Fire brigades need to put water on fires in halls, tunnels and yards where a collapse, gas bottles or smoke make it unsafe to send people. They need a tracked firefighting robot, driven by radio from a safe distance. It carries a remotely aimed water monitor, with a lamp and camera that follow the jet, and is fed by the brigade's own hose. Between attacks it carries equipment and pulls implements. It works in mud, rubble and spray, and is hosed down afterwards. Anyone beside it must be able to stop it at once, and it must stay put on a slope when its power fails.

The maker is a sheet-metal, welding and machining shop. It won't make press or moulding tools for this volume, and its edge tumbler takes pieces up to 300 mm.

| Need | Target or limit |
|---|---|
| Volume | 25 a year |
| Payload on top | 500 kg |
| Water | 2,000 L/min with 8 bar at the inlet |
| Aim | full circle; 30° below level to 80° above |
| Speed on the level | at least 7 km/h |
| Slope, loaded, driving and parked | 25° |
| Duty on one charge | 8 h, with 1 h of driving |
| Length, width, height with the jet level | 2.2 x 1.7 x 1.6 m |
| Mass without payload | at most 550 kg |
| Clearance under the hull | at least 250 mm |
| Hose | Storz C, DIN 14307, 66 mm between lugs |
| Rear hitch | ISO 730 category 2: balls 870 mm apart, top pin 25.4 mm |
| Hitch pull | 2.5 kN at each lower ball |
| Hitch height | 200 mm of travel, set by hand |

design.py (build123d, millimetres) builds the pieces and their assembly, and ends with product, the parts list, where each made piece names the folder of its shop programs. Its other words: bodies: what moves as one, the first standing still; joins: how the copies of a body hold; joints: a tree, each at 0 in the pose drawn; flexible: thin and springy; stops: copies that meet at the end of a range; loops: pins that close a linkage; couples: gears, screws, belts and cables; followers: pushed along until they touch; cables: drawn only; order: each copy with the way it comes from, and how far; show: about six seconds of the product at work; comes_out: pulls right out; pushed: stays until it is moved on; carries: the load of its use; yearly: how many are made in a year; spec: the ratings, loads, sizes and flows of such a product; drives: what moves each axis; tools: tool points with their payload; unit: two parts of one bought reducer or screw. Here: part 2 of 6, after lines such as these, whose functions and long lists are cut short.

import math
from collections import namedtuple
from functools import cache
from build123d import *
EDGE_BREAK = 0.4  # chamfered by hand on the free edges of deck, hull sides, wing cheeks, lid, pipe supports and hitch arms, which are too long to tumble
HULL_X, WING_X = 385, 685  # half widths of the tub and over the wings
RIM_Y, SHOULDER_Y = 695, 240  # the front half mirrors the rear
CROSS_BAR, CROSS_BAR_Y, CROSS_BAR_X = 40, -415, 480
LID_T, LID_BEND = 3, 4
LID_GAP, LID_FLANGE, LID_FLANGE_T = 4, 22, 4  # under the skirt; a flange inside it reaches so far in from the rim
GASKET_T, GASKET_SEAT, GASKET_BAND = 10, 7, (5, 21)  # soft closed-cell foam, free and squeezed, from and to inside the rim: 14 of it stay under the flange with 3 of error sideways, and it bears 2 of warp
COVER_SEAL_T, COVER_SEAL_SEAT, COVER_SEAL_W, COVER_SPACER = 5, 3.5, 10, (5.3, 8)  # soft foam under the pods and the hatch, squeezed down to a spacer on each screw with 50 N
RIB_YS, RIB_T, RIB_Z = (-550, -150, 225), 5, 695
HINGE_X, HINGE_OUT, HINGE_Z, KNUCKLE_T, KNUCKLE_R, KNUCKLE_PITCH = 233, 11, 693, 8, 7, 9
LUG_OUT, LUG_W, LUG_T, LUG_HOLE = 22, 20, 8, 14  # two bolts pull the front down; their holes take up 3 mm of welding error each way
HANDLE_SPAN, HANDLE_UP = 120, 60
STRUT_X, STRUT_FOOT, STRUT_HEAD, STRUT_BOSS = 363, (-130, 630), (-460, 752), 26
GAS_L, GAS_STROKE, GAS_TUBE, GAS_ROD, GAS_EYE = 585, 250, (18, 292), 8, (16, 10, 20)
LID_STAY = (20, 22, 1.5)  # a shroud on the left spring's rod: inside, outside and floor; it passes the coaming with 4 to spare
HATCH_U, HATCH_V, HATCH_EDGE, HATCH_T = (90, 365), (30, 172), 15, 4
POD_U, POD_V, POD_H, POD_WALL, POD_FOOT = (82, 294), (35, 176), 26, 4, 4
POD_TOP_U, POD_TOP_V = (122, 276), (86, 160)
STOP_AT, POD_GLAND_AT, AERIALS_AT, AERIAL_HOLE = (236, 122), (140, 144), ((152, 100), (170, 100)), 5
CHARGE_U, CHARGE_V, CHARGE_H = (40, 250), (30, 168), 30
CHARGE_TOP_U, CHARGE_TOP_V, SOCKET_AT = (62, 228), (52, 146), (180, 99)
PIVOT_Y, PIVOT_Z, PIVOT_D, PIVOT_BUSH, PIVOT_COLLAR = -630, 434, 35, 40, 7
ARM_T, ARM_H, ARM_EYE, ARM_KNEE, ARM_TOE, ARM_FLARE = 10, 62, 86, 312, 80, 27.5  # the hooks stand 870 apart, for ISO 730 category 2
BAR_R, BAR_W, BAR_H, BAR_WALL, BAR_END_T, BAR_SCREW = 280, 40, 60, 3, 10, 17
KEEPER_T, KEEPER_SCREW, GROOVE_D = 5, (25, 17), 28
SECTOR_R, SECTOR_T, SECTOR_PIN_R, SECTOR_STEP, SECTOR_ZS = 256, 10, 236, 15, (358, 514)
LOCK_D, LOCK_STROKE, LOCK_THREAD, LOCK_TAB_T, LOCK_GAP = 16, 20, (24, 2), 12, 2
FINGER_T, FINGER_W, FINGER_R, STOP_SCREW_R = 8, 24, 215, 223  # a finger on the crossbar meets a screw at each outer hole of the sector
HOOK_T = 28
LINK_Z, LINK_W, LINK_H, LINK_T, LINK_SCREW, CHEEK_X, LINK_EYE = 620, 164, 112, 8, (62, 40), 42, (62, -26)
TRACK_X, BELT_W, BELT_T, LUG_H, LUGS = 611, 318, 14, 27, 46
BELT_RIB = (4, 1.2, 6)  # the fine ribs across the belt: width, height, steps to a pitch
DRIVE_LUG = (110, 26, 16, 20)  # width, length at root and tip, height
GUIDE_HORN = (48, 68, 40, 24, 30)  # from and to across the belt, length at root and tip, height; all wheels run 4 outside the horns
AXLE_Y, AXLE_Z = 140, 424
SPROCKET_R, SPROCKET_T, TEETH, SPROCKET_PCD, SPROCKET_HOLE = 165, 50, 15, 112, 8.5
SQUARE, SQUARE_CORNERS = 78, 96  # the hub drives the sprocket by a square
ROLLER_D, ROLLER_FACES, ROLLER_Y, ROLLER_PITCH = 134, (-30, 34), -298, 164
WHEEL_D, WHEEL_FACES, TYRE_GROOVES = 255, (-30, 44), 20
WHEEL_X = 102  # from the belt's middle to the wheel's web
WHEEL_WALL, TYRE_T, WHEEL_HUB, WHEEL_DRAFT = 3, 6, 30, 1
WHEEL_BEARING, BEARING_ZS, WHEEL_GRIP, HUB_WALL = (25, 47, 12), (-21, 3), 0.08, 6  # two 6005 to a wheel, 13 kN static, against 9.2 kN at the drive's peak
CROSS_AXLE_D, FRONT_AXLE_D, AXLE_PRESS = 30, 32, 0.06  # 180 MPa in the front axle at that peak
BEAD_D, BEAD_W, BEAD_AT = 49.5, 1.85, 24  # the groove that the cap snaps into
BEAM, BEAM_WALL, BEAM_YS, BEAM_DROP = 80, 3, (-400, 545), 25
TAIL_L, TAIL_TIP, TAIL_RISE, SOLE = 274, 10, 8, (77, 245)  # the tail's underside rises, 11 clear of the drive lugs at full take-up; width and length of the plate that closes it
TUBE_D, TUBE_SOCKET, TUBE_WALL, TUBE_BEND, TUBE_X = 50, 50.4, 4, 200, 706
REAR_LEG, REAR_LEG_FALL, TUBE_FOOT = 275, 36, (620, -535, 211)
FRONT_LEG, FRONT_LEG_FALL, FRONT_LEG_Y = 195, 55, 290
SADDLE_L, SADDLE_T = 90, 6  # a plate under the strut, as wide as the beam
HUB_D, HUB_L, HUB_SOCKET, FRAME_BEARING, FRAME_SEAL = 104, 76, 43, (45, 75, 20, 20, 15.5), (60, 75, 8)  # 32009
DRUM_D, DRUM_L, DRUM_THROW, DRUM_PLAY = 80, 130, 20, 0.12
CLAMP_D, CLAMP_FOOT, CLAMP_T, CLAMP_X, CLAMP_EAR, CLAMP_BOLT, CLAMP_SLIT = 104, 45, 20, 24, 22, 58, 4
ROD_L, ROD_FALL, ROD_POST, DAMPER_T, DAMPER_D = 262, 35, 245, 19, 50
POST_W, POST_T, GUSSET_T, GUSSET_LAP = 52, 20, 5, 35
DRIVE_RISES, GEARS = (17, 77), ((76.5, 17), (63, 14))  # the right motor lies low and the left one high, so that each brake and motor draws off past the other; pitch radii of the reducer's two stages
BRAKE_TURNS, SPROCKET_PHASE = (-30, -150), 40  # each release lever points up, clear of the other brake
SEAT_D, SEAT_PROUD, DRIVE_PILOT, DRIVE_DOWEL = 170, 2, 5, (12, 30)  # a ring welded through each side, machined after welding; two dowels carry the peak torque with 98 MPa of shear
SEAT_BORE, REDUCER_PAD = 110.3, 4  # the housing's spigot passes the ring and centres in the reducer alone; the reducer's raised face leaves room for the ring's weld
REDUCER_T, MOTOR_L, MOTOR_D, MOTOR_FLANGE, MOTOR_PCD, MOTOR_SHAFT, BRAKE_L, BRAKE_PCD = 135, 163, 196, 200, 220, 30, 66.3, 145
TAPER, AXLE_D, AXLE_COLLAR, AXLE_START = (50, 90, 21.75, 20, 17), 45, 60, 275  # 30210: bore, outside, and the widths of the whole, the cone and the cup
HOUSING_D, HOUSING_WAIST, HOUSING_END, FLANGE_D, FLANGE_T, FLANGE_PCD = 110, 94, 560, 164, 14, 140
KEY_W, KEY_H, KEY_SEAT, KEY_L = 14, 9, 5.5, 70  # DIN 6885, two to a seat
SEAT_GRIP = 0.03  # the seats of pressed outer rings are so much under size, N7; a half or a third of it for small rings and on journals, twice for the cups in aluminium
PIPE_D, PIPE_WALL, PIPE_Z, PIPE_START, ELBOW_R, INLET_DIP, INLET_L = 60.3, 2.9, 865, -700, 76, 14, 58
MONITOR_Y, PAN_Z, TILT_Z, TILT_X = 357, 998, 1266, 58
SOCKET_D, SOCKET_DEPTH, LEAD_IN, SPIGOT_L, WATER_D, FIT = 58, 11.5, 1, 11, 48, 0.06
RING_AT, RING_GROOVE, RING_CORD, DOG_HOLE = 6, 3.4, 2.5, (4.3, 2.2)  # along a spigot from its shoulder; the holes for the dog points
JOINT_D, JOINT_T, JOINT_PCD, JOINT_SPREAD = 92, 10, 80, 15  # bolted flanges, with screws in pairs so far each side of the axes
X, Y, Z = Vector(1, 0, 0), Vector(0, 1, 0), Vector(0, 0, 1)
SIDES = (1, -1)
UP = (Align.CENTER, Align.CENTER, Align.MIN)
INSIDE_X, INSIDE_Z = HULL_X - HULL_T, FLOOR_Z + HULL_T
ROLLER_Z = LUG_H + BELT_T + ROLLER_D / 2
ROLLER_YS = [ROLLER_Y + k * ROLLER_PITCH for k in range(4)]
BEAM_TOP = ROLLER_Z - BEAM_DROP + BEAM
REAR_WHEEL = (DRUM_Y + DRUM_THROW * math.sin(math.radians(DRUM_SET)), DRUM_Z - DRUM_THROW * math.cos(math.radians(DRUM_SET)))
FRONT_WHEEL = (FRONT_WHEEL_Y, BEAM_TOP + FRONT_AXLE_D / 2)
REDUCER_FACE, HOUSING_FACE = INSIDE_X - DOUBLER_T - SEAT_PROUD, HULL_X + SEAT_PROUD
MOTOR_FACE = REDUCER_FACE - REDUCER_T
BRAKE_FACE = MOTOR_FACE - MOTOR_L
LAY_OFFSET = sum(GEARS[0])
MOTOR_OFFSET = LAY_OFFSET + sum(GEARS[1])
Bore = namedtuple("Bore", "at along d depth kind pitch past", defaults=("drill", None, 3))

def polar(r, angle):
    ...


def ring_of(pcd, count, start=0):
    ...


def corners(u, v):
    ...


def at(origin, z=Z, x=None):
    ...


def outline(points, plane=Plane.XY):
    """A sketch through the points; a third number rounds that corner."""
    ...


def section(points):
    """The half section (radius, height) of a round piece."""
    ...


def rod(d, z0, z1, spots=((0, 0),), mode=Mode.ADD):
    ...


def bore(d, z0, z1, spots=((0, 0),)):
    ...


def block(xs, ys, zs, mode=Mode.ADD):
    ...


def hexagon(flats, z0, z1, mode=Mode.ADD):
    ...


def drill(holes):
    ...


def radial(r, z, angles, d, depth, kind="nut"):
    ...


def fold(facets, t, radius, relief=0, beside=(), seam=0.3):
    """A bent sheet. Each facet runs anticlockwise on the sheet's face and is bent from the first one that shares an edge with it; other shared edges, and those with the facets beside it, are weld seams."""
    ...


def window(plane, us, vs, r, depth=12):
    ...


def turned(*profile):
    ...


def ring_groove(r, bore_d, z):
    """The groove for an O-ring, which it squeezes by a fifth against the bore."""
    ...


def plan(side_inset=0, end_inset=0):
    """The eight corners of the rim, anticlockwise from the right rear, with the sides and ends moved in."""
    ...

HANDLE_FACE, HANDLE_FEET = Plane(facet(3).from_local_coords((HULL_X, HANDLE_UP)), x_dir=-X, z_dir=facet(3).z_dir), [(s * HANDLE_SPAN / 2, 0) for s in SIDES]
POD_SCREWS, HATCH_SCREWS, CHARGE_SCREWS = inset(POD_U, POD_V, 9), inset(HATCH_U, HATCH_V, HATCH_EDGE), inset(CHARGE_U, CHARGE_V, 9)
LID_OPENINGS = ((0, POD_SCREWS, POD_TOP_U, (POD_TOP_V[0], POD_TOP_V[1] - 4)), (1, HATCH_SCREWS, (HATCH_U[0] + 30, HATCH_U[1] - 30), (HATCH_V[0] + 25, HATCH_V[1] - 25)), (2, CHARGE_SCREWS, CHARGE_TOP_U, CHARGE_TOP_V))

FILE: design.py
@cache
def make_lid_lug():
    with BuildPart() as lug:
        extrude(outline([(0, -24), (LUG_OUT + 16, -18, 14), (LUG_OUT + 16, 18, 14), (0, 24)]), LUG_T, dir=Z)
        bore(LUG_HOLE, 0, LUG_T, [(LUG_OUT, 0)])
    return lug.part


STRUT_LUG_TAP = [Bore((*STRUT_HEAD, 0), Z, 6, LUG_T, "nut")]


@cache
def make_strut_lug():
    """Drawn in the side view; it stands on the fan rib."""
    (y, z), root = STRUT_HEAD, RIB_YS[0] + RIB_T / 2
    with BuildPart() as lug:
        extrude(outline([(root, RIB_Z + 4), (y + 13, z - 14, 12), (y + 13, z + 14, 12), (root, z)]), LUG_T, dir=Z)
        drill(STRUT_LUG_TAP)
    return lug.part


STRUT_SHUT = math.dist(STRUT_FOOT, STRUT_HEAD)
GAS_WAY = (Vector(0, *STRUT_HEAD) - Vector(0, *STRUT_FOOT)).normalized()


def lid_angle(length):
    """Between a gas spring's two pins, as seen from the hinge."""
    a, b = (math.dist(p, (-RIM_Y - HINGE_OUT, HINGE_Z)) for p in (STRUT_FOOT, STRUT_HEAD))
    return math.degrees(math.acos((a * a + b * b - length ** 2) / (2 * a * b)))


LID_OPEN = lid_angle(GAS_L) - lid_angle(STRUT_SHUT)


def build_gas_eye(x, way):
    d, t, neck = GAS_EYE
    rod(d, -t / 2, t / 2, [(x, 0)])
    block((x, x + way * neck), (-0.4 * d, 0.4 * d), (-t / 2, t / 2))
    bore(8.1, -t, t, [(x, 0)])


@cache
def make_gas_spring_rod():
    """Along x from the pin in the hull."""
    with BuildPart() as spring:
        with Locations(at((GAS_EYE[2], 0, 0), X)):
            Cylinder(GAS_ROD / 2, GAS_L - GAS_EYE[2] - GAS_TUBE[1], align=UP)
            with Locations((0, 0, GAS_L - GAS_EYE[2] - GAS_TUBE[1] - 10)):
                Cylinder(GAS_TUBE[0] / 2 - 1.6, 10, align=UP)  # piston
        build_gas_eye(0, 1)
    return spring.part


@cache
def make_gas_spring_tube():
    """As it stands on its rod with the lid shut."""
    (d, length), neck = GAS_TUBE, GAS_EYE[2]
    with BuildPart() as spring:
        with Locations(at((STRUT_SHUT - neck, 0, 0), -X)):
            add(turned((0, 0), (d / 2, 0, 3), (d / 2, length, 2), (GAS_ROD / 2 + 0.05, length), (GAS_ROD / 2 + 0.05, length - 10), (d / 2 - 1.5, length - 10), (d / 2 - 1.5, length - 20 - GAS_STROKE), (0, length - 20 - GAS_STROKE)))
        build_gas_eye(STRUT_SHUT, -1)
    return spring.part


def make_lid_stay():
    """Along the rod from its eye; at full stroke the free end tips behind the tube and locks."""
    (inside, outside, floor), length = LID_STAY, GAS_L - GAS_TUBE[1] - 2 * GAS_EYE[2] - 1
    return turned((GAS_ROD / 2, 0), (outside / 2, 0), (outside / 2, length), (inside / 2, length), (inside / 2, floor), (GAS_ROD / 2, floor))


HANDLE_TAPS = [Bore((*p, 0), Z, 6, 12, "tap") for p in HANDLE_FEET]


@cache
def make_handle():
    half, high = HANDLE_SPAN / 2, 45
    with BuildPart() as handle:
        with BuildLine(Plane.XZ) as path:
            FilletPolyline((-half, 0), (-half, high), (half, high), (half, 0), radius=20)
        with BuildSketch():
            with Locations((-half, 0)):
                Circle(7)
        sweep(path=path.wire())
        drill(HANDLE_TAPS)
    return handle.part


@cache
def make_lid_gasket():
    with BuildPart() as gasket:
        for edge, mode in zip(GASKET_BAND, (Mode.ADD, Mode.SUBTRACT)):
            extrude(outline(plan(edge, edge)), GASKET_T, dir=Z, mode=mode)
    return gasket.part


@cache
def make_lid_flange():
    """The right half of the face that bears on the gasket; it is welded inside the skirt, which hangs below it as a drip edge."""
    outer, inner = ([(0, edge - RIM_Y), *plan(edge, edge)[:4], (0, RIM_Y - edge)] for edge in (LID_T, LID_FLANGE))
    with BuildPart() as flange:
        extrude(outline(outer + inner[::-1]), LID_FLANGE_T, dir=Z)
    return flange.part


def rounded(us, vs, r):
    return outline([(us[i], vs[j], r) for i, j in ((0, 0), (1, 0), (1, 1), (0, 1))])


@cache
def make_cover_gasket(k):
    """A narrow band from screw to screw, with an eye round each spacer."""
    screws = LID_OPENINGS[k][1]
    (u0, v0), (u1, v1), half = screws[0], screws[-1], COVER_SEAL_W / 2
    with BuildPart() as gasket:
        block((u0 - half, u1 + half), (v0 - half, v1 + half), (0, COVER_SEAL_T))
        block((u0 + half, u1 - half), (v0 + half, v1 - half), (0, COVER_SEAL_T), Mode.SUBTRACT)
        rod(COVER_SPACER[1] + 2 * COVER_SEAL_T, 0, COVER_SEAL_T, screws)
        bore(COVER_SPACER[1], 0, COVER_SEAL_T, screws)
    return gasket.part


@cache
def make_side_hatch():
    with BuildPart() as hatch:
        extrude(rounded(HATCH_U, HATCH_V, 8), HATCH_T, dir=Z)
        bore(5.5, 0, HATCH_T, HATCH_SCREWS)
    return hatch.part


def build_pod(us, vs, top_us, top_vs, high, screws):
    """A hollow wedge with a spot face for each corner screw."""
    level = lambda u, v, z, edge: outline([(u[0] + edge, v[0] + edge), (u[1] - edge, v[0] + edge), (u[1] - edge, v[1] - edge), (u[0] + edge, v[1] - edge)], Plane.XY.offset(z))
    loft([level(us, vs, 0, 0), level(us, vs, POD_FOOT, 0), level(top_us, top_vs, high, 0)], ruled=True)
    loft([level(us, vs, 0, 16), level(top_us, top_vs, high - POD_WALL, 3)], ruled=True, mode=Mode.SUBTRACT)
    bore(5.5, 0, high, screws)
    bore(11, POD_FOOT + 1, high, screws)


@cache
def make_control_pod():
    with BuildPart() as pod:
        build_pod(POD_U, POD_V, POD_TOP_U, POD_TOP_V, POD_H, POD_SCREWS)
        bore(20.4, 0, POD_H, [POD_GLAND_AT])
        bore(22.3, 0, POD_H, [STOP_AT])
        bore(AERIAL_HOLE, 0, POD_H, AERIALS_AT)
    return pod.part


@cache
def make_charging_pod():
    with BuildPart() as pod:
        build_pod(CHARGE_U, CHARGE_V, CHARGE_TOP_U, CHARGE_TOP_V, CHARGE_H, CHARGE_SCREWS)
        bore(32.3, 0, CHARGE_H, [SOCKET_AT])
    return pod.part


# ---------------------------------------------------------------- hitch

ARM_X = HULL_X + PIVOT_COLLAR
ARM_TAPS = [Bore((-KEEPER_SCREW[0], s * KEEPER_SCREW[1], ARM_T), -Z, 6, ARM_T, "nut") for s in SIDES]
BAR_TAPS = [Bore((0, s * BAR_SCREW, BAR_END_T), -Z, 10, BAR_END_T, "nut") for s in SIDES]
TOE = Vector(-ARM_KNEE, 0, ARM_T) + Vector(-math.cos(math.radians(ARM_FLARE)), 0, math.sin(math.radians(ARM_FLARE))) * ARM_TOE
PIVOT_PIN = ((0, -43), (8.5, -43), (10, -41.5), (10, -11), (8, -11), (8, -6), (10, -6), (10, 0), (25, 0), (25, PIVOT_COLLAR - 0.2), (PIVOT_D / 2 - 0.03, PIVOT_COLLAR - 0.2),
             (PIVOT_D / 2 - 0.03, 16.8), (GROOVE_D / 2, 16.8), (GROOVE_D / 2, 22.2), (PIVOT_D / 2 - 0.03, 22.2), (PIVOT_D / 2 - 0.03, 29), (PIVOT_D / 2 - 1, 30), (0, 30))


@cache
def make_hitch_arm(chamfered=True):
    """About its pivot: x forward, z outward."""
    h = ARM_H / 2
    with BuildPart() as arm:
        fold([[(-ARM_KNEE, -h, ARM_T), (0, -h, ARM_T), (0, h, ARM_T), (-ARM_KNEE, h, ARM_T)], [TOE - Y * h, (-ARM_KNEE, -h, ARM_T), (-ARM_KNEE, h, ARM_T), TOE + Y * h]], ARM_T, 15)
        rod(ARM_EYE, 0, ARM_T)
        if chamfered:
            chamfer(arm.edges().filter_by(Axis.Y, reverse=True).filter_by(lambda edge: not math.isclose(edge.length, ARM_T)), EDGE_BREAK)
        bore(PIVOT_BUSH, 0, ARM_T)
        bore(11, 0, ARM_T, [(-BAR_R, s * BAR_SCREW) for s in SIDES])
        drill(ARM_TAPS)
    return arm.part


def make_pivot_pin():
    return turned(*PIVOT_PIN)


KEEPER_HOLES = [Bore((-KEEPER_SCREW[0], s * KEEPER_SCREW[1], KEEPER_T), -Z, 6.6, KEEPER_T) for s in SIDES]


@cache
def make_keeper():
    with BuildPart() as keeper:
        extrude(outline([(-33, -26, 5), (-GROOVE_D / 2 - 0.3, -26, 2), (-GROOVE_D / 2 - 0.3, 26, 2), (-33, 26, 5)]), KEEPER_T, dir=Z)
        drill(KEEPER_HOLES)
    return keeper.part


def build_box_section(w, h, wall, length):
    with BuildSketch() as tube:
        RectangleRounded(w, h, 2 * wall)
        RectangleRounded(w - 2 * wall, h - 2 * wall, wall, mode=Mode.SUBTRACT)
    extrude(tube.sketch, length / 2, both=True)


@cache
def make_crossbar():
    with BuildPart() as bar:
        build_box_section(BAR_W, BAR_H, BAR_WALL, 2 * (ARM_X - BAR_END_T))
    return bar.part


@cache
def make_crossbar_end():
    with BuildPart() as end:
        extrude(outline([(*p, 2 * BAR_WALL) for p in corners(BAR_W / 2, BAR_H / 2)]), BAR_END_T, dir=Z)
        drill(BAR_TAPS)
    return end.part


LOCK_TAP = [Bore((0, 0, LOCK_TAB_T), -Z, LOCK_THREAD[0], LOCK_TAB_T, "nut", LOCK_THREAD[1])]


@cache
def make_lock_tab():
    """About the index plunger."""
    back = SECTOR_PIN_R - BAR_R + BAR_W / 2
    with BuildPart() as tab:
        extrude(outline([(back, -23), (21, -22, 20), (21, 22, 20), (back, 23)]), LOCK_TAB_T, dir=Z)
        drill(LOCK_TAP)
    return tab.part


@cache
def make_stop_finger():
    """From the crossbar toward the pivots, beside the sector; it is cranked round the lock pin's tip."""
    reach, knee, clear = BAR_R - BAR_W / 2 - FINGER_R, BAR_R - BAR_W / 2 - SECTOR_PIN_R + LOCK_D / 2 + 1.5, LOCK_STROKE - SECTOR_T - LOCK_GAP
    with BuildPart() as finger:
        extrude(outline([(0, clear), (knee, clear, 2), (knee, 0), (reach, 0), (reach, FINGER_W - 3, 8), (0, FINGER_W)]), FINGER_T / 2, both=True)
    return finger.part


@cache
def make_plunger_body():
    with BuildPart() as body:
        rod(LOCK_THREAD[0], -LOCK_TAB_T, 26)
        hexagon(27, 0, 10)
        bore(LOCK_D + 0.1, -LOCK_TAB_T, 0)
        bore(19, -8, LOCK_STROKE - 3)
        bore(10.1, 0, 26)
    return body.part


def make_plunger_pin():
    r, tip = LOCK_D / 2, -LOCK_TAB_T - LOCK_STROKE
    return turned((0, tip), (r - 1, tip), (r, tip + 1), (r, -8), (9.4, -8), (9.4, -3), (5, -3), (5, 26.2), (12, 26.2), (12, 38), (16.5, 41), (16.5, 48, 3), (0, 49))


@cache
def make_hook():
    """Weld-on lower link hook for the 56 mm ball of category 2; about the middle of the arm's end, x forward, z across."""
    body = [(0, -34, 3), (0, 38, 6), (-26, 42), (-32, 62, 8), (-53, 62, 8), (-56, 30), (-56, -24, 28), (-113, -24, 28), (-115, 30, 4), (-128, 30, 6), (-137, -26, 50), (-108, -62, 30), (-64, -62, 40), (-34, -36, 10)]
    with BuildPart() as hook:
        extrude(outline(body), HOOK_T / 2, both=True)
        window(Plane.XY, (-28, -6), (-26, -6), 6, HOOK_T)
        bore(6, -HOOK_T, HOOK_T, [(-42, 50)])
        rod(9, -HOOK_T / 2 - 2, HOOK_T / 2 + 2, [(-38, 26), (-16, 16)])  # rivets of the latch
        block((-60, -46), (16, 42), (-8, 8), Mode.SUBTRACT)
        extrude(outline([(-46, 17), (-46, 41), (-56, 41), (-74, 30), (-72, 24)]), 7, both=True)
        with Locations((-15, 51, 0)):
            Torus(11, 2.5)  # pull ring
    return hook.part


@cache
def make_link_plate():
    with BuildPart() as plate:
        extrude(outline([(*p, 14) for p in corners(LINK_W / 2, LINK_H / 2)]), LINK_T, dir=Z)
        bore(11, 0, LINK_T, corners(*LINK_SCREW))
    return plate.part


@cache
def make_link_cheek():
    """x out of the base plate, y up the slope; the hole takes the 25.4 mm top link pin of category 2."""
    h, (out, up) = LINK_H / 2 - 2, LINK_EYE
    with BuildPart() as cheek:
        extrude(outline([(0, -h), (out + 30, up - 34, 30), (out + 30, up + 26, 30), (16, h, 14), (0, h)]), LINK_T / 2, both=True)
        bore(26, -LINK_T, LINK_T, [LINK_EYE])
    return cheek.part


# ---------------------------------------------------------------- track drives; z runs outward from the hull's middle

CUP_ZS = (HULL_X + 8, HOUSING_END - 36)  # the backs of the two bearing cups
CONE_ZS = (CUP_ZS[0] - TAPER[2], CUP_ZS[1] + TAPER[2])
SEAL_Z = HOUSING_END - 10
SPROCKET_Z = TRACK_X - SPROCKET_T / 2
HUB_START = SPROCKET_Z - FLANGE_T
FRAME_CUP_ZS = (TUBE_X - 9, TUBE_X + 2)  # likewise in the track frame
HUB_END = FRAME_CUP_ZS[0] - FRAME_BEARING[2]
AXLE_END = FRAME_CUP_ZS[1] + FRAME_BEARING[2] - 1
KEY_ZS = (AXLE_START + 5 + KEY_L / 2, HUB_START + 8 + KEY_L / 2)
NUT_Z = CONE_ZS[0] - 11
AXLE_TAP = [Bore((0, 0, AXLE_END), -Z, 12, 28, "tap")]
AXLE = ((0, AXLE_START), (AXLE_D / 2 - 1, AXLE_START), (AXLE_D / 2 - 0.02, AXLE_START + 1), (AXLE_D / 2 - 0.02, NUT_Z - 4), (23.8, NUT_Z - 4), (TAPER[0] / 2, NUT_Z - 2.8), (TAPER[0] / 2, CONE_ZS[0] + 0.5), (23.7, CONE_ZS[0] + 0.5),
        (23.7, CONE_ZS[0] + 4), (TAPER[0] / 2, CONE_ZS[0] + 4), (TAPER[0] / 2, CONE_ZS[1]), (AXLE_COLLAR / 2, CONE_ZS[1]), (AXLE_COLLAR / 2, HUB_START - 2), (AXLE_COLLAR / 2 - 1, HUB_START), (AXLE_D / 2, HUB_START),
        (AXLE_D / 2, AXLE_END - 1), (AXLE_D / 2 - 1, AXLE_END), (0, AXLE_END))
PILOT_R, PILOT_TIP = HOUSING_D / 2 - 0.02, REDUCER_FACE - DRIVE_PILOT + 1  # one spigot passes the seat with clearance and centres the reducer on the housing
CUP_SEAT, WAIST_ZS = TAPER[1] / 2 - SEAT_GRIP, (HULL_X + 35, CUP_ZS[1] - 10)
AXLE_HOUSING = ((CUP_SEAT + 0.5, PILOT_TIP), (PILOT_R - 1, PILOT_TIP), (PILOT_R, PILOT_TIP + 1), (PILOT_R, HOUSING_FACE), (FLANGE_D / 2, HOUSING_FACE), (FLANGE_D / 2, HOUSING_FACE + FLANGE_T - 1), (FLANGE_D / 2 - 1, HOUSING_FACE + FLANGE_T),
                (HOUSING_D / 2 + 4, HOUSING_FACE + FLANGE_T), (HOUSING_D / 2, HOUSING_FACE + FLANGE_T + 4), (HOUSING_D / 2, WAIST_ZS[0]), *((HOUSING_WAIST / 2, z) for z in WAIST_ZS), (HOUSING_D / 2, WAIST_ZS[1]),
                (HOUSING_D / 2, HOUSING_END - 2), (HOUSING_D / 2 - 2, HOUSING_END), (CUP_SEAT + 0.5, HOUSING_END), (CUP_SEAT, HOUSING_END - 1),
                (CUP_SEAT, CUP_ZS[1]), (39, CUP_ZS[1]), (39, CUP_ZS[0]), (CUP_SEAT, CUP_ZS[0]), (CUP_SEAT, PILOT_TIP + 1))
HOUSING_HOLES = [Bore((*p, HOUSING_FACE), Z, 11, FLANGE_T) for p in ring_of(FLANGE_PCD, 6)]
SEAT_T, DOWEL_SPOTS = HOUSING_FACE - REDUCER_FACE, ring_of(FLANGE_PCD, 2, 90)
SEAT_HOLES = [Bore((*p, HOUSING_FACE), -Z, 11, SEAT_T) for p in ring_of(FLANGE_PCD, 6)] + [Bore((*p, HOUSING_FACE), -Z, DRIVE_DOWEL[0] + 0.03, SEAT_T, "ream") for p in DOWEL_SPOTS]
SPROCKET_HUB = ((AXLE_D / 2 + 0.7, HUB_START), (SPROCKET_PCD / 2 + 12, HUB_START), (SPROCKET_PCD / 2 + 12, SPROCKET_Z), (SQUARE_CORNERS / 2, SPROCKET_Z), (SQUARE_CORNERS / 2, SPROCKET_Z + SPROCKET_T - 1),
                (FRAME_SEAL[0] / 2, SPROCKET_Z + SPROCKET_T + 9), (FRAME_SEAL[0] / 2, HUB_END - 2), (FRAME_SEAL[0] / 2 - 1, HUB_END), (AXLE_D / 2 + 0.7, HUB_END), (AXLE_D / 2 + 0.02, HUB_END - 0.7), (AXLE_D / 2 + 0.02, HUB_START + 0.7))
SPROCKET_TAPS = [Bore((*p, SPROCKET_Z), -Z, 8, FLANGE_T, "nut") for p in ring_of(SPROCKET_PCD, 4, 45)]
KEYWAY_TOP = AXLE_D / 2 - KEY_SEAT + KEY_H + 0.3
AXLE_SPACER = (AXLE_D + 0.2, 54, FRAME_CUP_ZS[1] - FRAME_CUP_ZS[0])  # faced to suit: it sets the bearings' end play
AXLE_WASHER = (13, 54, 10)
REDUCER_TAPS = [Bore((*p, REDUCER_FACE), -Z, 10, 20, "tap") for p in ring_of(FLANGE_PCD, 6)] + [Bore((MOTOR_OFFSET + u, v, MOTOR_FACE), Z, 10, 20, "tap") for u, v in ring_of(MOTOR_PCD, 4, 45)]
BRAKE_TAPS = [Bore((*p, BRAKE_FACE), Z, 8, 14, "tap") for p in ring_of(BRAKE_PCD, 3, BRAKE_TURNS[0])]
STAGE_ZS = ((REDUCER_FACE - 64, REDUCER_FACE - 24), (REDUCER_FACE - 92, REDUCER_FACE - 68))
KEY_PLANES = [Plane((s * (AXLE_D / 2 - KEY_SEAT), 0, z), x_dir=Z, z_dir=X * s) for z in KEY_ZS for s in SIDES]


@cache
def make_axle():
    with BuildPart() as axle:
        revolve(section(AXLE), Axis.Z)
        with BuildSketch(*KEY_PLANES):
            SlotOverall(KEY_L, KEY_W)
        extrude(amount=KEY_H, mode=Mode.SUBTRACT)
        drill(AXLE_TAP)
    return axle.part


@cache
def make_key(wide, high, length):
    with BuildPart() as key:
        with BuildSketch():
            SlotOverall(length, wide)
        extrude(amount=high)
    return key.part


@cache
def make_axle_housing():
    with BuildPart() as housing:
        revolve(section(AXLE_HOUSING), Axis.Z)
        drill(HOUSING_HOLES)
    return housing.part


@cache
def make_drive_seat():
    """Stands proud of the hull inside and outside; its faces and bore stay bare."""
    with BuildPart() as seat:
        rod(SEAT_D, REDUCER_FACE, HOUSING_FACE)
        bore(SEAT_BORE, REDUCER_FACE, HOUSING_FACE)
        chamfer(seat.edges().filter_by(GeomType.CIRCLE).group_by(SortBy.RADIUS)[0].sort_by(Axis.Z)[-1], LEAD_IN)
        drill(SEAT_HOLES)
    return seat.part


@cache
def make_ring_nut():
    with BuildPart() as nut:
        revolve(section([(25, 0), (35, 0), (35, 8.5), (30.5, 11), (25, 11)]), Axis.Z)
        with PolarLocations(35, 4):
            Box(5, 6, 30, mode=Mode.SUBTRACT)
    return nut.part


@cache
def make_sprocket_hub():
    with BuildPart() as hub:
        revolve(section(SPROCKET_HUB), Axis.Z)
        with BuildSketch(Plane.XY.offset(SPROCKET_Z)):
            Circle(SQUARE_CORNERS)
            Rectangle(SQUARE - 0.1, SQUARE - 0.1, rotation=45, mode=Mode.SUBTRACT)
        extrude(amount=HUB_END - SPROCKET_Z, mode=Mode.SUBTRACT)
        block((-KEYWAY_TOP, KEYWAY_TOP), (-KEY_W / 2, KEY_W / 2), (HUB_START, HUB_END), Mode.SUBTRACT)
        drill(SPROCKET_TAPS)
    return hub.part


@cache
def make_sprocket():
    _, root, tip, high = DRIVE_LUG
    floor = SPROCKET_R - high - 3
    with BuildPart() as sprocket:
        with BuildSketch():
            Circle(SPROCKET_R)
            with PolarLocations(0, TEETH):
                add(outline([(floor, -tip / 2 - 4, 9), (SPROCKET_R + 4, -root / 2 - 9), (SPROCKET_R + 4, root / 2 + 9), (floor, tip / 2 + 4, 9)]), mode=Mode.SUBTRACT)
            with PolarLocations(0, 4):
                add(outline([(72, -22, 10), (112, -52, 12), (126, 0, 60), (112, 52, 12), (72, 22, 10)]), mode=Mode.SUBTRACT)
            RectangleRounded(SQUARE, SQUARE, 10, rotation=45, mode=Mode.SUBTRACT)
        extrude(amount=SPROCKET_T)
        bore(SPROCKET_HOLE, 0, SPROCKET_T, ring_of(SPROCKET_PCD, 4, 45))
    return sprocket.part


def build_motor_flange(x, z0, z1):
    with BuildSketch(Plane.XY.offset(z0)) as flange:
        with Locations((x, 0)):
            Rectangle(MOTOR_FLANGE, MOTOR_FLANGE)
            Circle(MOTOR_PCD / 2 + 11, mode=Mode.INTERSECT)
    extrude(flange.sketch, z1 - z0, dir=Z)


@cache
def make_reducer_case():
    with BuildPart() as case:
        for grow, z0, z1, mode in ((0, MOTOR_FACE, REDUCER_FACE - REDUCER_PAD, Mode.ADD), (-7, STAGE_ZS[1][0] - 4, STAGE_ZS[0][1] + 3, Mode.SUBTRACT)):
            extrude(outline([(-86 - grow, -86 - grow, 85 + grow), (MOTOR_OFFSET + 50 + grow, -86 - grow, 70), (MOTOR_OFFSET + 50 + grow, 86 + grow, 70), (-86 - grow, 86 + grow, 85 + grow)], Plane.XY.offset(z0)), z1 - z0, dir=Z, mode=mode)
        rod(SEAT_D, REDUCER_FACE - REDUCER_PAD, REDUCER_FACE)
        build_motor_flange(MOTOR_OFFSET, MOTOR_FACE, MOTOR_FACE + 28)
        bore(HOUSING_D, REDUCER_FACE - DRIVE_PILOT, REDUCER_FACE)
        bore(DRIVE_DOWEL[0], REDUCER_FACE - DRIVE_DOWEL[1] / 2, REDUCER_FACE, DOWEL_SPOTS)
        bore(76, NUT_Z - 5, REDUCER_FACE)
        bore(60.1, STAGE_ZS[1][0] - 14, REDUCER_FACE)
        bore(24.1, STAGE_ZS[1][0] - 14, REDUCER_FACE - 10, [(LAY_OFFSET, 0)])
        bore(44.1, MOTOR_FACE, STAGE_ZS[1][0], [(MOTOR_OFFSET, 0)])
        bore(130, MOTOR_FACE, MOTOR_FACE + 4, [(MOTOR_OFFSET, 0)])
        drill(REDUCER_TAPS)
    return case.part


@cache
def make_reducer_output():
    with BuildPart() as output:
        rod(60, STAGE_ZS[1][0] - 13.9, NUT_Z - 5)
        rod(2 * GEARS[0][0] - 0.2, *STAGE_ZS[0])
        rod(72, STAGE_ZS[0][1], STAGE_ZS[0][1] + 2.9)
        bore(AXLE_D, AXLE_START, NUT_Z)
        block((-KEYWAY_TOP, KEYWAY_TOP), (-KEY_W / 2, KEY_W / 2), (AXLE_START, NUT_Z), Mode.SUBTRACT)
    return output.part


@cache
def make_reducer_layshaft():
    with BuildPart() as shaft:
        rod(24, STAGE_ZS[1][0] - 13.9, REDUCER_FACE - 10.1)
        rod(2 * GEARS[0][1] - 0.2, *STAGE_ZS[0])
        rod(2 * GEARS[1][0] - 0.2, *STAGE_ZS[1])
    return shaft.part


@cache
def make_reducer_input():
    with BuildPart() as pinion:
        rod(44, MOTOR_FACE + 5, STAGE_ZS[1][0] - 3.9)
        rod(48, STAGE_ZS[1][0] - 3.9, STAGE_ZS[1][0] - 1)
        rod(2 * GEARS[1][1] - 0.2, STAGE_ZS[1][0] - 1, STAGE_ZS[1][1])
        rod(20, STAGE_ZS[1][1], STAGE_ZS[0][1] + 2.9)
        bore(MOTOR_SHAFT, MOTOR_FACE, MOTOR_FACE + 36)
        block((0, MOTOR_SHAFT / 2 + 3.3), (-4, 4), (MOTOR_FACE, MOTOR_FACE + 36), Mode.SUBTRACT)
    return pinion.part

@cache
def make_motor_case():
    r, start, end = MOTOR_D / 2, BRAKE_FACE + 20, MOTOR_FACE - 40
    fins = [p for z in range(start, end, 12) for p in ((r, z), (r - 7, z), (r - 7, z + 7), (r, z + 7))]
    with BuildPart() as case:
        build_motor_flange(0, MOTOR_FACE - 12, MOTOR_FACE)
        bore(2 * r - 20, MOTOR_FACE - 12, MOTOR_FACE)
        revolve(section([(20.1, BRAKE_FACE), (r, BRAKE_FACE), *fins, (r, MOTOR_FACE), (64.97, MOTOR_FACE), (64.97, MOTOR_FACE + 3.5),
                         (20.1, MOTOR_FACE + 3.5), (20.1, MOTOR_FACE - 20), (56, MOTOR_FACE - 20), (56, BRAKE_FACE + 22), (20.1, BRAKE_FACE + 22)]), Axis.Z)
        block((r - 10, r + 30), (-42, 42), (BRAKE_FACE + 25, MOTOR_FACE - 40))  # terminal box
        bore(11, MOTOR_FACE - 12, MOTOR_FACE, ring_of(MOTOR_PCD, 4, 45))
        drill(BRAKE_TAPS)
    return case.part


@cache
def make_motor_rotor():
    with BuildPart() as rotor:
        rod(MOTOR_SHAFT, BRAKE_FACE - 34, MOTOR_FACE + 35)
        rod(40, BRAKE_FACE, MOTOR_FACE + 3)
        rod(110, BRAKE_FACE + 22.1, MOTOR_FACE - 20.1)
        for span in ((MOTOR_FACE + 7, MOTOR_FACE + 33), (BRAKE_FACE - 30, BRAKE_FACE - 2)):
            block((0, MOTOR_SHAFT / 2 + 3), (-4, 4), span)  # keys
    return rotor.part


@cache
def make_brake_body():
    with BuildPart() as body:
        revolve(section([(62.5, 0), (82.5, 0), (82.5, 21), (80, 21), (80, 23), (82.5, 23), (82.5, BRAKE_L - 8), (62, BRAKE_L - 8), (62, BRAKE_L), (26, BRAKE_L), (26, 11.2), (62.5, 11.2)]), Axis.Z)
        extrude(outline([(-10, -89), (93, -89, 60), (93, 89, 60), (-10, 89), (-10, 85), (89, 85, 56), (89, -85, 56), (-10, -85)], Plane.XY.offset(20)), 18, dir=Z)
        with Locations(at((0, 0, 29), Y)):
            for s in SIDES:
                with Locations((0, 0, s * 86)):
                    Cylinder(6, 10)
        with Locations(at((91, 0, 29), X)):
            add(turned((0, 0), (5, 0), (5, 60), (11, 64), (11, 82, 8), (0, 82)))
        bore(8.4, 0, BRAKE_L, ring_of(BRAKE_PCD, 3))
    return body.part


@cache
def make_brake_disc():
    with BuildPart() as disc:
        rod(124, 0.1, 11.1)
        rod(48, 0.1, 30)
        bore(MOTOR_SHAFT, 0, 30)
        block((0, MOTOR_SHAFT / 2 + 3.3), (-4, 4), (0, 30), Mode.SUBTRACT)
    return disc.part


# ---------------------------------------------------------------- running gear

def belt_runs():
    """The wheels that the belt wraps, anticlockwise as seen from the right: centre, radius, and the angles at which it runs on and off."""
    wheels = [((AXLE_Y, AXLE_Z), SPROCKET_R), (REAR_WHEEL, WHEEL_D / 2), ((ROLLER_YS[0], ROLLER_Z), ROLLER_D / 2), ((ROLLER_YS[-1], ROLLER_Z), ROLLER_D / 2), (FRONT_WHEEL, WHEEL_D / 2)]
    off = [math.degrees(math.atan2(b[1] - a[1], b[0] - a[0]) - math.acos((r - s) / math.dist(a, b))) for (a, r), (b, s) in zip(wheels, wheels[1:] + wheels[:1])]
    return [(Vector(c), r, off[k - 1], off[k - 1] + (off[k] - off[k - 1]) % 360) for k, (c, r) in enumerate(wheels)]


def belt_line(out, start=None):
    arcs = [[c + Vector(polar(r + out, a)) for a in (on, (on + off) / 2, off)] for c, r, on, off in belt_runs()]
    return [e for a, b in zip(arcs, arcs[1:] + arcs[:1]) for e in (Edge.make_three_point_arc(*a), Edge.make_line(a[2], b[0]))]


def belt_stations(steps=1):
    """A place on the belt's pitch line for each lug, or so many to a pitch: x along the belt, y across, z outward. One lies in a gap of the sprocket."""
    edges, (_, r, on, _) = belt_line(BELT_T / 2), belt_runs()[0]
    total = sum(e.length for e in edges)
    first = math.radians((SPROCKET_PHASE + 2 * 360 / TEETH - on) % 360) * (r + BELT_T / 2)
    for k in range(LUGS * steps):
        s, i = (first + k * total / (LUGS * steps)) % total, 0
        while s > edges[i].length:
            s, i = s - edges[i].length, i + 1
        way = edges[i].tangent_at(s / edges[i].length)
        yield at(edges[i].position_at(s / edges[i].length), way.cross(Z), way)


@cache
def make_tread_bar(wide):
    half, top = BELT_W / 2 - (0.5 if wide else 24), BELT_T / 2 + LUG_H
    with BuildPart() as bar:
        extrude(outline([(-7, 4), (7, 4), (3.5, top), (-3.5, top)], Plane.XZ), half, both=True)
        for s in SIDES:
            extrude(outline([(s * (half - 55), top), (s * (half - 30), top - 9), (s * half, top - (6 if wide else 16)), (s * half, top)], Plane.YZ), 8, both=True, mode=Mode.SUBTRACT)
            y = s * (76 if wide else 68)
            loft([outline([(u, y + v) for u, v in corners(a, b)], Plane.XY.offset(z)) for a, b, z in ((24, 9, 2), (18, 4.5, top))])
    return bar.part


@cache
def make_belt():
    """Drawn in its side view: x forward, y up."""
    (wide, root, tip, high), (near, far, horn_root, horn_tip, horn) = DRIVE_LUG, GUIDE_HORN
    with BuildPart() as lug:
        loft([outline(corners(a / 2, wide / 2), Plane.XY.offset(z)) for a, z in ((root, -4), (tip, -BELT_T / 2 - high))])
        for s in SIDES:
            loft([outline([(u, s * (near + far - lean) / 2 + v) for u, v in corners(a / 2, (far - near - lean) / 2)], Plane.XY.offset(z)) for a, lean, z in ((horn_root, 0, -3), (horn_tip, 4, -BELT_T / 2 - horn))])
    bars = [place * make_tread_bar(k % 2 == 0) for k, place in enumerate(belt_stations())] + [place * lug.part for place in belt_stations()]
    rib_w, rib_h, steps = BELT_RIB
    rib = outline([(-rib_w, BELT_T / 2 - rib_h), (rib_w, BELT_T / 2 - rib_h), (0, BELT_T / 2 + rib_h)], Plane.XZ)
    with BuildPart() as belt:
        with BuildSketch():
            add(Face(Wire(belt_line(BELT_T)), [Wire(belt_line(0))]))
            add([place * rib for k, place in enumerate(belt_stations(steps)) if k % steps])
        extrude(amount=BELT_W / 2, both=True)
        add(bars)
    return belt.part


def drafted(r, dz):
    return r + dz * math.tan(math.radians(WHEEL_DRAFT))


def rim_radii(d, faces):
    return d / 2 - TYRE_T, drafted(d / 2 - TYRE_T, faces[0] - faces[1])


WHEEL_SEAT, WHEEL_MOUTH = (WHEEL_BEARING[1] - WHEEL_GRIP) / 2, WHEEL_BEARING[1] / 2 + 0.2
SPACER_ZS, WASHER_Z = (BEARING_ZS[0] + WHEEL_BEARING[2], BEARING_ZS[1]), BEARING_ZS[1] + WHEEL_BEARING[2]
WHEEL_SPACER = (WHEEL_BEARING[0] + 0.2, CROSS_AXLE_D, SPACER_ZS[1] - SPACER_ZS[0])
WHEEL_BORE = ((WHEEL_MOUTH + 0.8, WHEEL_HUB), (WHEEL_MOUTH, WHEEL_HUB - 1.5), (WHEEL_MOUTH, BEAD_AT + BEAD_W), (BEAD_D / 2, BEAD_AT + BEAD_W), (BEAD_D / 2, BEAD_AT), (WHEEL_MOUTH, BEAD_AT), (WHEEL_MOUTH, WASHER_Z + 1),
              (WHEEL_SEAT, WASHER_Z), (WHEEL_SEAT, SPACER_ZS[1]), (21, SPACER_ZS[1]), (21, SPACER_ZS[0]), (WHEEL_SEAT, SPACER_ZS[0]), (WHEEL_SEAT, BEARING_ZS[0]), (WHEEL_SEAT + 0.6, BEARING_ZS[0] - 1))


def build_wheel(d, faces, ribs, inner_ring=None):
    """Moulded about its web: rim, hub with a bearing seat in each end, and ribs (angle, offset, thickness) on the outer side."""
    (z0, z1), (r0, r1), w, seat = faces, rim_radii(d, faces), WHEEL_WALL / 2, WHEEL_BEARING[1] / 2
    inside, hub, back = r0 - WHEEL_WALL - 0.9, seat + HUB_WALL, BEARING_ZS[0] - 1
    ring = [(inner_ring + 1.5, w), (inner_ring + 0.9, z1), (inner_ring - 0.9, z1), (inner_ring - 1.5, w)] if inner_ring else []
    revolve(section([(drafted(hub, back), back), (hub, -w), (inside, -w), (drafted(inside, -z0), z0), (r0, z0), (r1, z1), (drafted(inside, z1), z1), (inside, w), *ring, (hub, w), (drafted(hub, -WHEEL_HUB), WHEEL_HUB), *WHEEL_BORE]), Axis.Z)
    for angle, offset, thick in ribs:
        plane = Plane(Rot(0, 0, angle) * Plane.XZ.offset(offset).location)
        side = outline([(hub - 2, 0), (inside + 1.5, 0), (inside + 1.5, z1 - 3), (inside - 8, z1 - 3), (hub + 14, z1 - 8), (hub - 2, WHEEL_HUB - 2)], plane)
        taper = outline([(-thick / 2 - 0.25, 0), (thick / 2 + 0.25, 0), (thick / 2 - 0.25, z1), (0.25 - thick / 2, z1)], Plane(plane.origin, x_dir=-plane.z_dir, z_dir=plane.x_dir))
        add(Solid.extrude(side.face().moved(Pos(-plane.z_dir * 5)), plane.z_dir * 10) & Solid.extrude(taper.face(), plane.x_dir * d))


@cache
def make_roller():
    with BuildPart() as roller:
        build_wheel(ROLLER_D, ROLLER_FACES, [(20 * k, 0, 2) for k in range(18)])
    return roller.part


@cache
def make_end_wheel():
    spokes = [(72 * k, s * 5, 2.2) for k in range(5) for s in SIDES] + [(72 * k + a, 0, 2) for k in range(5) for a in (24, 36, 48)]
    with BuildPart() as wheel:
        build_wheel(WHEEL_D, WHEEL_FACES, spokes, 98)
    return wheel.part


@cache
def make_tyre(d, faces, grooves=0):
    (z0, z1), (r0, r1) = faces, rim_radii(d, faces)
    with BuildPart() as tyre:
        revolve(section([(r0, z0), (d / 2, z0), (d / 2, z1, 3), (r1, z1)]), Axis.Z)
        if grooves:
            with PolarLocations(d / 2, grooves, 180 / grooves):
                Box(4, 4, 200, mode=Mode.SUBTRACT)
    return tyre.part


def make_wheel_cap():
    r, low = WHEEL_MOUTH, BEAD_AT - 3
    return turned((r - 2.4, low), (r - 0.4, low), (r - 0.1, BEAD_AT), (r + 0.6, BEAD_AT + 1.2), (r + 0.6, BEAD_AT + BEAD_W - 0.1), (r - 0.1, BEAD_AT + BEAD_W - 0.1), (r, WHEEL_HUB), (r + 2.5, WHEEL_HUB), (r + 2.4, WHEEL_HUB + 2),
                  (12, WHEEL_HUB + 5), (0, WHEEL_HUB + 5.5), (0, WHEEL_HUB + 3), (12, WHEEL_HUB + 2.5), (r - 2.7, WHEEL_HUB))


def cross_axle(d):
    shoulder, end, seat = WHEEL_X + BEARING_ZS[0], WHEEL_X + WASHER_Z - 0.3, WHEEL_BEARING[0] / 2
    half = [(d / 2, shoulder - 0.3), (d / 2 - 0.3, shoulder), (seat, shoulder), (seat, end - 0.7), (seat - 0.7, end), (0, end)]
    return [(r, -z) for r, z in half[::-1]] + half, [Bore((0, 0, s * end), -Z * s, 10, 25, "tap") for s in SIDES]


@cache
def make_cross_axle(d):
    profile, taps = cross_axle(d)
    with BuildPart() as axle:
        revolve(section(profile), Axis.Z)
        drill(taps)
    return axle.part


BEAM_MID = sum(BEAM_YS) / 2
BEAM_L = BEAM_YS[1] - BEAM_YS[0]
BEAM_MITRE = 35
BEAM_HOLES = [Bore((BEAM / 2, BEAM_DROP - BEAM / 2, BEAM_MID - y), -X, CROSS_AXLE_D + 0.25, BEAM) for y in ROLLER_YS]
TAIL_PLANE = Plane((0, BEAM_WALL - BEAM / 2, BEAM_L / 2), x_dir=X, z_dir=Vector(0, *polar(1, 180 - TAIL_RISE)))  # y runs rearward, z out of the beam


@cache
def make_track_beam():
    """z runs rearward, y up."""
    with BuildPart() as beam:
        build_box_section(BEAM, BEAM, BEAM_WALL, BEAM_L + BEAM)
        split(bisect_by=Plane((0, 0, -BEAM_L / 2), z_dir=Vector(0, math.tan(math.radians(BEAM_MITRE)), 1)))
        split(bisect_by=Plane.XY.offset(BEAM_L / 2), keep=Keep.BOTTOM)
        drill(BEAM_HOLES)
    return beam.part


@cache
def make_beam_tail():
    """A channel with tapered sides, butt welded to the beam's rear end; it carries the tensioner and the frame tube's foot."""
    h, start, end = BEAM / 2, BEAM_L / 2, BEAM_L / 2 + TAIL_L
    side = [(h, start), (h, end), (h - TAIL_TIP, end), *(tuple(TAIL_PLANE.from_local_coords((0, v)))[1:] for v in (SOLE[1], 0))]
    with BuildPart() as tail:
        fold([[(-h, h, start), (-h, h, end), (h, h, end), (h, h, start)], *[[(s * h, *p) for p in side[::s]] for s in SIDES]], BEAM_WALL, BEAM_WALL)
    return tail.part


@cache
def make_beam_sole():
    wide, length = SOLE
    with BuildPart() as sole:
        extrude(rounded((-wide / 2, wide / 2), (0, length), 3), BEAM_WALL, dir=Z)
    return sole.part


HUB_CENTRE = Vector(TUBE_X, AXLE_Y, AXLE_Z)
REAR_WAY, FRONT_WAY = Vector(0, *polar(1, 180 + REAR_LEG_FALL)), Vector(0, *polar(1, -FRONT_LEG_FALL))
REAR_KNEE, FRONT_KNEE = HUB_CENTRE + REAR_WAY * REAR_LEG, HUB_CENTRE + FRONT_WAY * FRONT_LEG
STRUT_SEAT = Vector(TRACK_X, FRONT_LEG_Y, BEAM_TOP + SADDLE_T)
FOOT_WAY, STRUT_WAY = (Vector(TUBE_FOOT) - REAR_KNEE).normalized(), (STRUT_SEAT - FRONT_KNEE).normalized()
TUBE_ANGLE = REAR_WAY.get_angle(FOOT_WAY)
TUBE_RUNS = [run - TUBE_BEND * math.tan(math.radians(TUBE_ANGLE / 2)) for run in (REAR_LEG - HUB_SOCKET, (Vector(TUBE_FOOT) - REAR_KNEE).length)]
LEG_ANGLE = FRONT_WAY.get_angle(STRUT_WAY)
STRUT_L = (STRUT_SEAT - FRONT_KNEE).length
STRUT_PLANE = Plane(FRONT_KNEE, x_dir=FRONT_WAY - STRUT_WAY * FRONT_WAY.dot(STRUT_WAY), z_dir=STRUT_WAY)
FOOT_PLANE = Plane(TUBE_FOOT, x_dir=Z.cross(FOOT_WAY), z_dir=FOOT_WAY)
FOOT_T = 12
HUB_LAND = (FRAME_BEARING[1] - SEAT_GRIP) / 2
FRAME_HUB = ((HUB_LAND + 0.5, -HUB_L / 2), (HUB_D / 2 - 4, -HUB_L / 2), (HUB_D / 2, 6 - HUB_L / 2), (HUB_D / 2, HUB_L / 2 - 6), (HUB_D / 2 - 4, HUB_L / 2), (HUB_LAND + 0.5, HUB_L / 2), (HUB_LAND, HUB_L / 2 - 1),
             (HUB_LAND, FRAME_CUP_ZS[1] - TUBE_X), (HUB_LAND - 4, FRAME_CUP_ZS[1] - TUBE_X), (HUB_LAND - 4, FRAME_CUP_ZS[0] - TUBE_X), (HUB_LAND, FRAME_CUP_ZS[0] - TUBE_X), (HUB_LAND, 1 - HUB_L / 2))
HUB_SPREAD = REAR_WAY.get_angle(FRONT_WAY) / 2
CAP_RING, CAP_PLUG = -7, HUB_LAND - 0.08  # a push fit that its O-ring holds, with a gap under the rim to lever it out by
HUB_CAP = ((0, 3), (HUB_LAND - 6, 3), (HUB_LAND - 6, -12), (HUB_LAND - 0.6, -12), (CAP_PLUG, -11), *ring_groove(CAP_PLUG, FRAME_BEARING[1], CAP_RING), (CAP_PLUG, 0), (HUB_LAND + 1.5, 0), (HUB_LAND + 1.5, 1.5),
           (HUB_LAND + 4.5, 1.5), (HUB_LAND + 4.5, 3.5), (HUB_LAND + 2, 6), (0, 6))


@cache
def make_frame_tube():
    """Starts along x from the hub's socket and bends toward y."""
    with BuildPart() as tube:
        with BuildLine() as path:
            first = Line((0, 0), (TUBE_RUNS[0], 0))
            knee = JernArc(first @ 1, first % 1, TUBE_BEND, TUBE_ANGLE)
            Line(knee @ 1, knee @ 1 + (knee % 1) * TUBE_RUNS[1])
        with BuildSketch(Plane.YZ):
            Circle(TUBE_D / 2)
            Circle(TUBE_D / 2 - TUBE_WALL, mode=Mode.SUBTRACT)
        sweep(path=path.wire())
    return tube.part


def leg_cuts():
    """Length and end planes (normals pointing into the tube) of the front leg."""
    return FRONT_LEG - HUB_SOCKET, Z, -Vector(*polar(1, 90 - LEG_ANGLE / 2)[:1], 0, polar(1, 90 - LEG_ANGLE / 2)[1])


def strut_cuts(side):
    up = STRUT_PLANE.to_local_coords(FRONT_KNEE + Z)
    return STRUT_L, Vector(polar(1, 90 - LEG_ANGLE / 2)[0], 0, polar(1, 90 - LEG_ANGLE / 2)[1]), Vector(up.X, side * up.Y, up.Z)


def mitred_tube(length, start, end):
    with BuildPart() as tube:
        rod(TUBE_D, -TUBE_D, length + TUBE_D)
        bore(TUBE_D - 2 * TUBE_WALL, -TUBE_D, length + TUBE_D)
        split(bisect_by=Plane((0, 0, 0), z_dir=start))
        split(bisect_by=Plane((0, 0, length), z_dir=end))
    return tube.part


@cache
def make_front_leg():
    return mitred_tube(*leg_cuts())


@cache
def make_front_strut(side):
    return mitred_tube(*strut_cuts(side))


@cache
def make_strut_saddle():
    """Welded all round on the beam's top; it takes the strut's load to both walls."""
    with BuildPart() as saddle:
        extrude(rounded((-BEAM / 2, BEAM / 2), (-SADDLE_L / 2, SADDLE_L / 2), 5), SADDLE_T, dir=Z)
    return saddle.part


@cache
def make_tube_foot():
    low = (BEAM_TOP - TUBE_FOOT[2] - FOOT_T * FOOT_WAY.Z) / FOOT_PLANE.y_dir.Z
    with BuildPart() as foot:
        extrude(outline([(-31, low), (31, low), (31, 32, 30), (-31, 32, 30)]), FOOT_T / 2, both=True)
        bore(8, -FOOT_T, FOOT_T)  # vent
    return foot.part


@cache
def make_frame_hub():
    with BuildPart() as hub:
        revolve(section(FRAME_HUB), Axis.Z)
        drill(radial(HUB_D / 2, 0, (HUB_SPREAD, -HUB_SPREAD), TUBE_SOCKET, HUB_D / 2 - HUB_SOCKET, "drill"))
    return hub.part


DRUM = ((0, -DRUM_L / 2), (DRUM_D / 2 - 1, -DRUM_L / 2), ((DRUM_D - DRUM_PLAY) / 2, 1 - DRUM_L / 2), ((DRUM_D - DRUM_PLAY) / 2, DRUM_L / 2 - 1), (DRUM_D / 2 - 1, DRUM_L / 2), (0, DRUM_L / 2))
DRUM_HOLES = [Bore((-DRUM_THROW, 0, DRUM_L / 2), -Z, CROSS_AXLE_D, DRUM_L, "ream")] + [h for s in SIDES for h in radial(DRUM_D / 2, s * (DRUM_L / 2 - 13), range(-120, 121, 60), 7, 8, "drill")]  # axle, and holes for a pin spanner
CLAMP_HOLE = [Bore((CLAMP_BOLT, CLAMP_EAR, 0), -Y, 11, 2 * CLAMP_EAR)]


@cache
def make_tensioner_drum():
    with BuildPart() as drum:
        revolve(section(DRUM), Axis.Z)
        drill(DRUM_HOLES)
    return drum.part


@cache
def make_tensioner_clamp(stock=0):
    """A slit ring that stands on the beam; x is up."""
    with BuildPart() as clamp:
        with BuildSketch():
            Circle(CLAMP_D / 2)
            add(outline([(-CLAMP_FOOT, -32), (-25, -32), (-25, 32), (-CLAMP_FOOT, 32)]))
            add(outline([(0, -CLAMP_EAR), (CLAMP_BOLT + 12, -CLAMP_EAR, 3), (CLAMP_BOLT + 12, CLAMP_EAR, 3), (0, CLAMP_EAR)]))
            split(bisect_by=Plane.YZ.offset(-CLAMP_FOOT))
        extrude(amount=CLAMP_T / 2, both=True)
        bore(DRUM_D - 2 * stock, -CLAMP_T, CLAMP_T)
        block((0, CLAMP_D), (-CLAMP_SLIT / 2, CLAMP_SLIT / 2), (-CLAMP_T, CLAMP_T), Mode.SUBTRACT)
        drill(CLAMP_HOLE)
    return clamp.part


ROD_EYE = Vector(CROSS_BAR_X + 3 + 10.5, CROSS_BAR_Y, INSIDE_Z + CROSS_BAR / 2)
ROD_WAY = Vector(0, *polar(1, -ROD_FALL))
POST_PLANE = Plane(ROD_EYE + ROD_WAY * ROD_POST, x_dir=X, z_dir=-ROD_WAY)
DAMPER_WASHER = (17, DAMPER_D, 3)


@cache
def make_rod_post():
    """Lies across the beam on two gussets, square to the rod."""
    h, end = POST_W / 2, TRACK_X + BEAM / 2 + GUSSET_T - ROD_EYE.X
    with BuildPart() as post:
        extrude(outline([(-h - 4, -h, 20), (end, -h), (end, 8), (end - 60, h), (-h - 4, h, 20)]), POST_T / 2, both=True)
        bore(20, -POST_T, POST_T)
    return post.part


@cache
def make_post_gusset():
    """Drawn in the side view; it laps the beam's wall."""
    seat = [tuple(POST_PLANE.from_local_coords((0, v, w)))[1:] for v, w in ((8, -POST_T / 2 - 12), (8, -POST_T / 2), (-POST_W / 2, -POST_T / 2), (-POST_W / 2, POST_T / 2))]
    y, low = POST_PLANE.origin.Y, BEAM_TOP - GUSSET_LAP
    with BuildPart() as gusset:
        extrude(outline([(y - 60, low, 5), (y + 65, low, 5), (y + 65, BEAM_TOP), *seat, (y - 60, BEAM_TOP)]), GUSSET_T / 2, both=True)
    return gusset.part


def make_threaded_rod():
    return turned((0, 0), (8, 0), (8, ROD_L), (0, ROD_L))


@cache
def make_rod_end():
    """The bore runs along x, the shank along z."""
    with BuildPart() as end:
        with Locations(Rot(0, 90, 0)):
            Cylinder(19, 15)
            Cylinder(10.5, 21)
        revolve(section([(0, 12), (7, 12), (11, 30), (11, 56), (0, 56)]), Axis.Z)
        hexagon(22, 56, 64)
        bore(16, 36, 64)
        drill([Bore((-12, 0, 0), X, 16, 24)])
    return end.part


# ---------------------------------------------------------------- feed pipe

NIPPLE_R, G2_PITCH = 59.6 / 2, 25.4 / 11  # G2
PIPE_BORE = PIPE_D - 2 * PIPE_WALL
PIPE_L = MONITOR_Y - ELBOW_R - PIPE_START
INLET_WAY = Vector(0, *polar(1, 180 + INLET_DIP))
NIPPLE = ((PIPE_BORE / 2 - 1, 0), (PIPE_D / 2 + 0.5, 0), (PIPE_D / 2 + 0.5, INLET_L - 26), (28, INLET_L - 26), (28, INLET_L - 20), (NIPPLE_R, INLET_L - 20), (NIPPLE_R, INLET_L - 1.8), (28, INLET_L), (WATER_D / 2, INLET_L), (WATER_D / 2, 12))
RISER_L = PAN_Z - PIPE_Z - ELBOW_R
JOINT_ANGLES = [axis + s * JOINT_SPREAD for axis in range(0, 360, 90) for s in SIDES]


def spigot(socket, z, ring=RING_AT, length=SPIGOT_L):
    """The outside of a spigot from its shoulder at z; it centres the joint and carries the seal."""
    r = (socket - FIT) / 2
    return [(r, z), *ring_groove(r, socket, z + ring), (r, z + length - 0.8), (r - 0.8, z + length)]
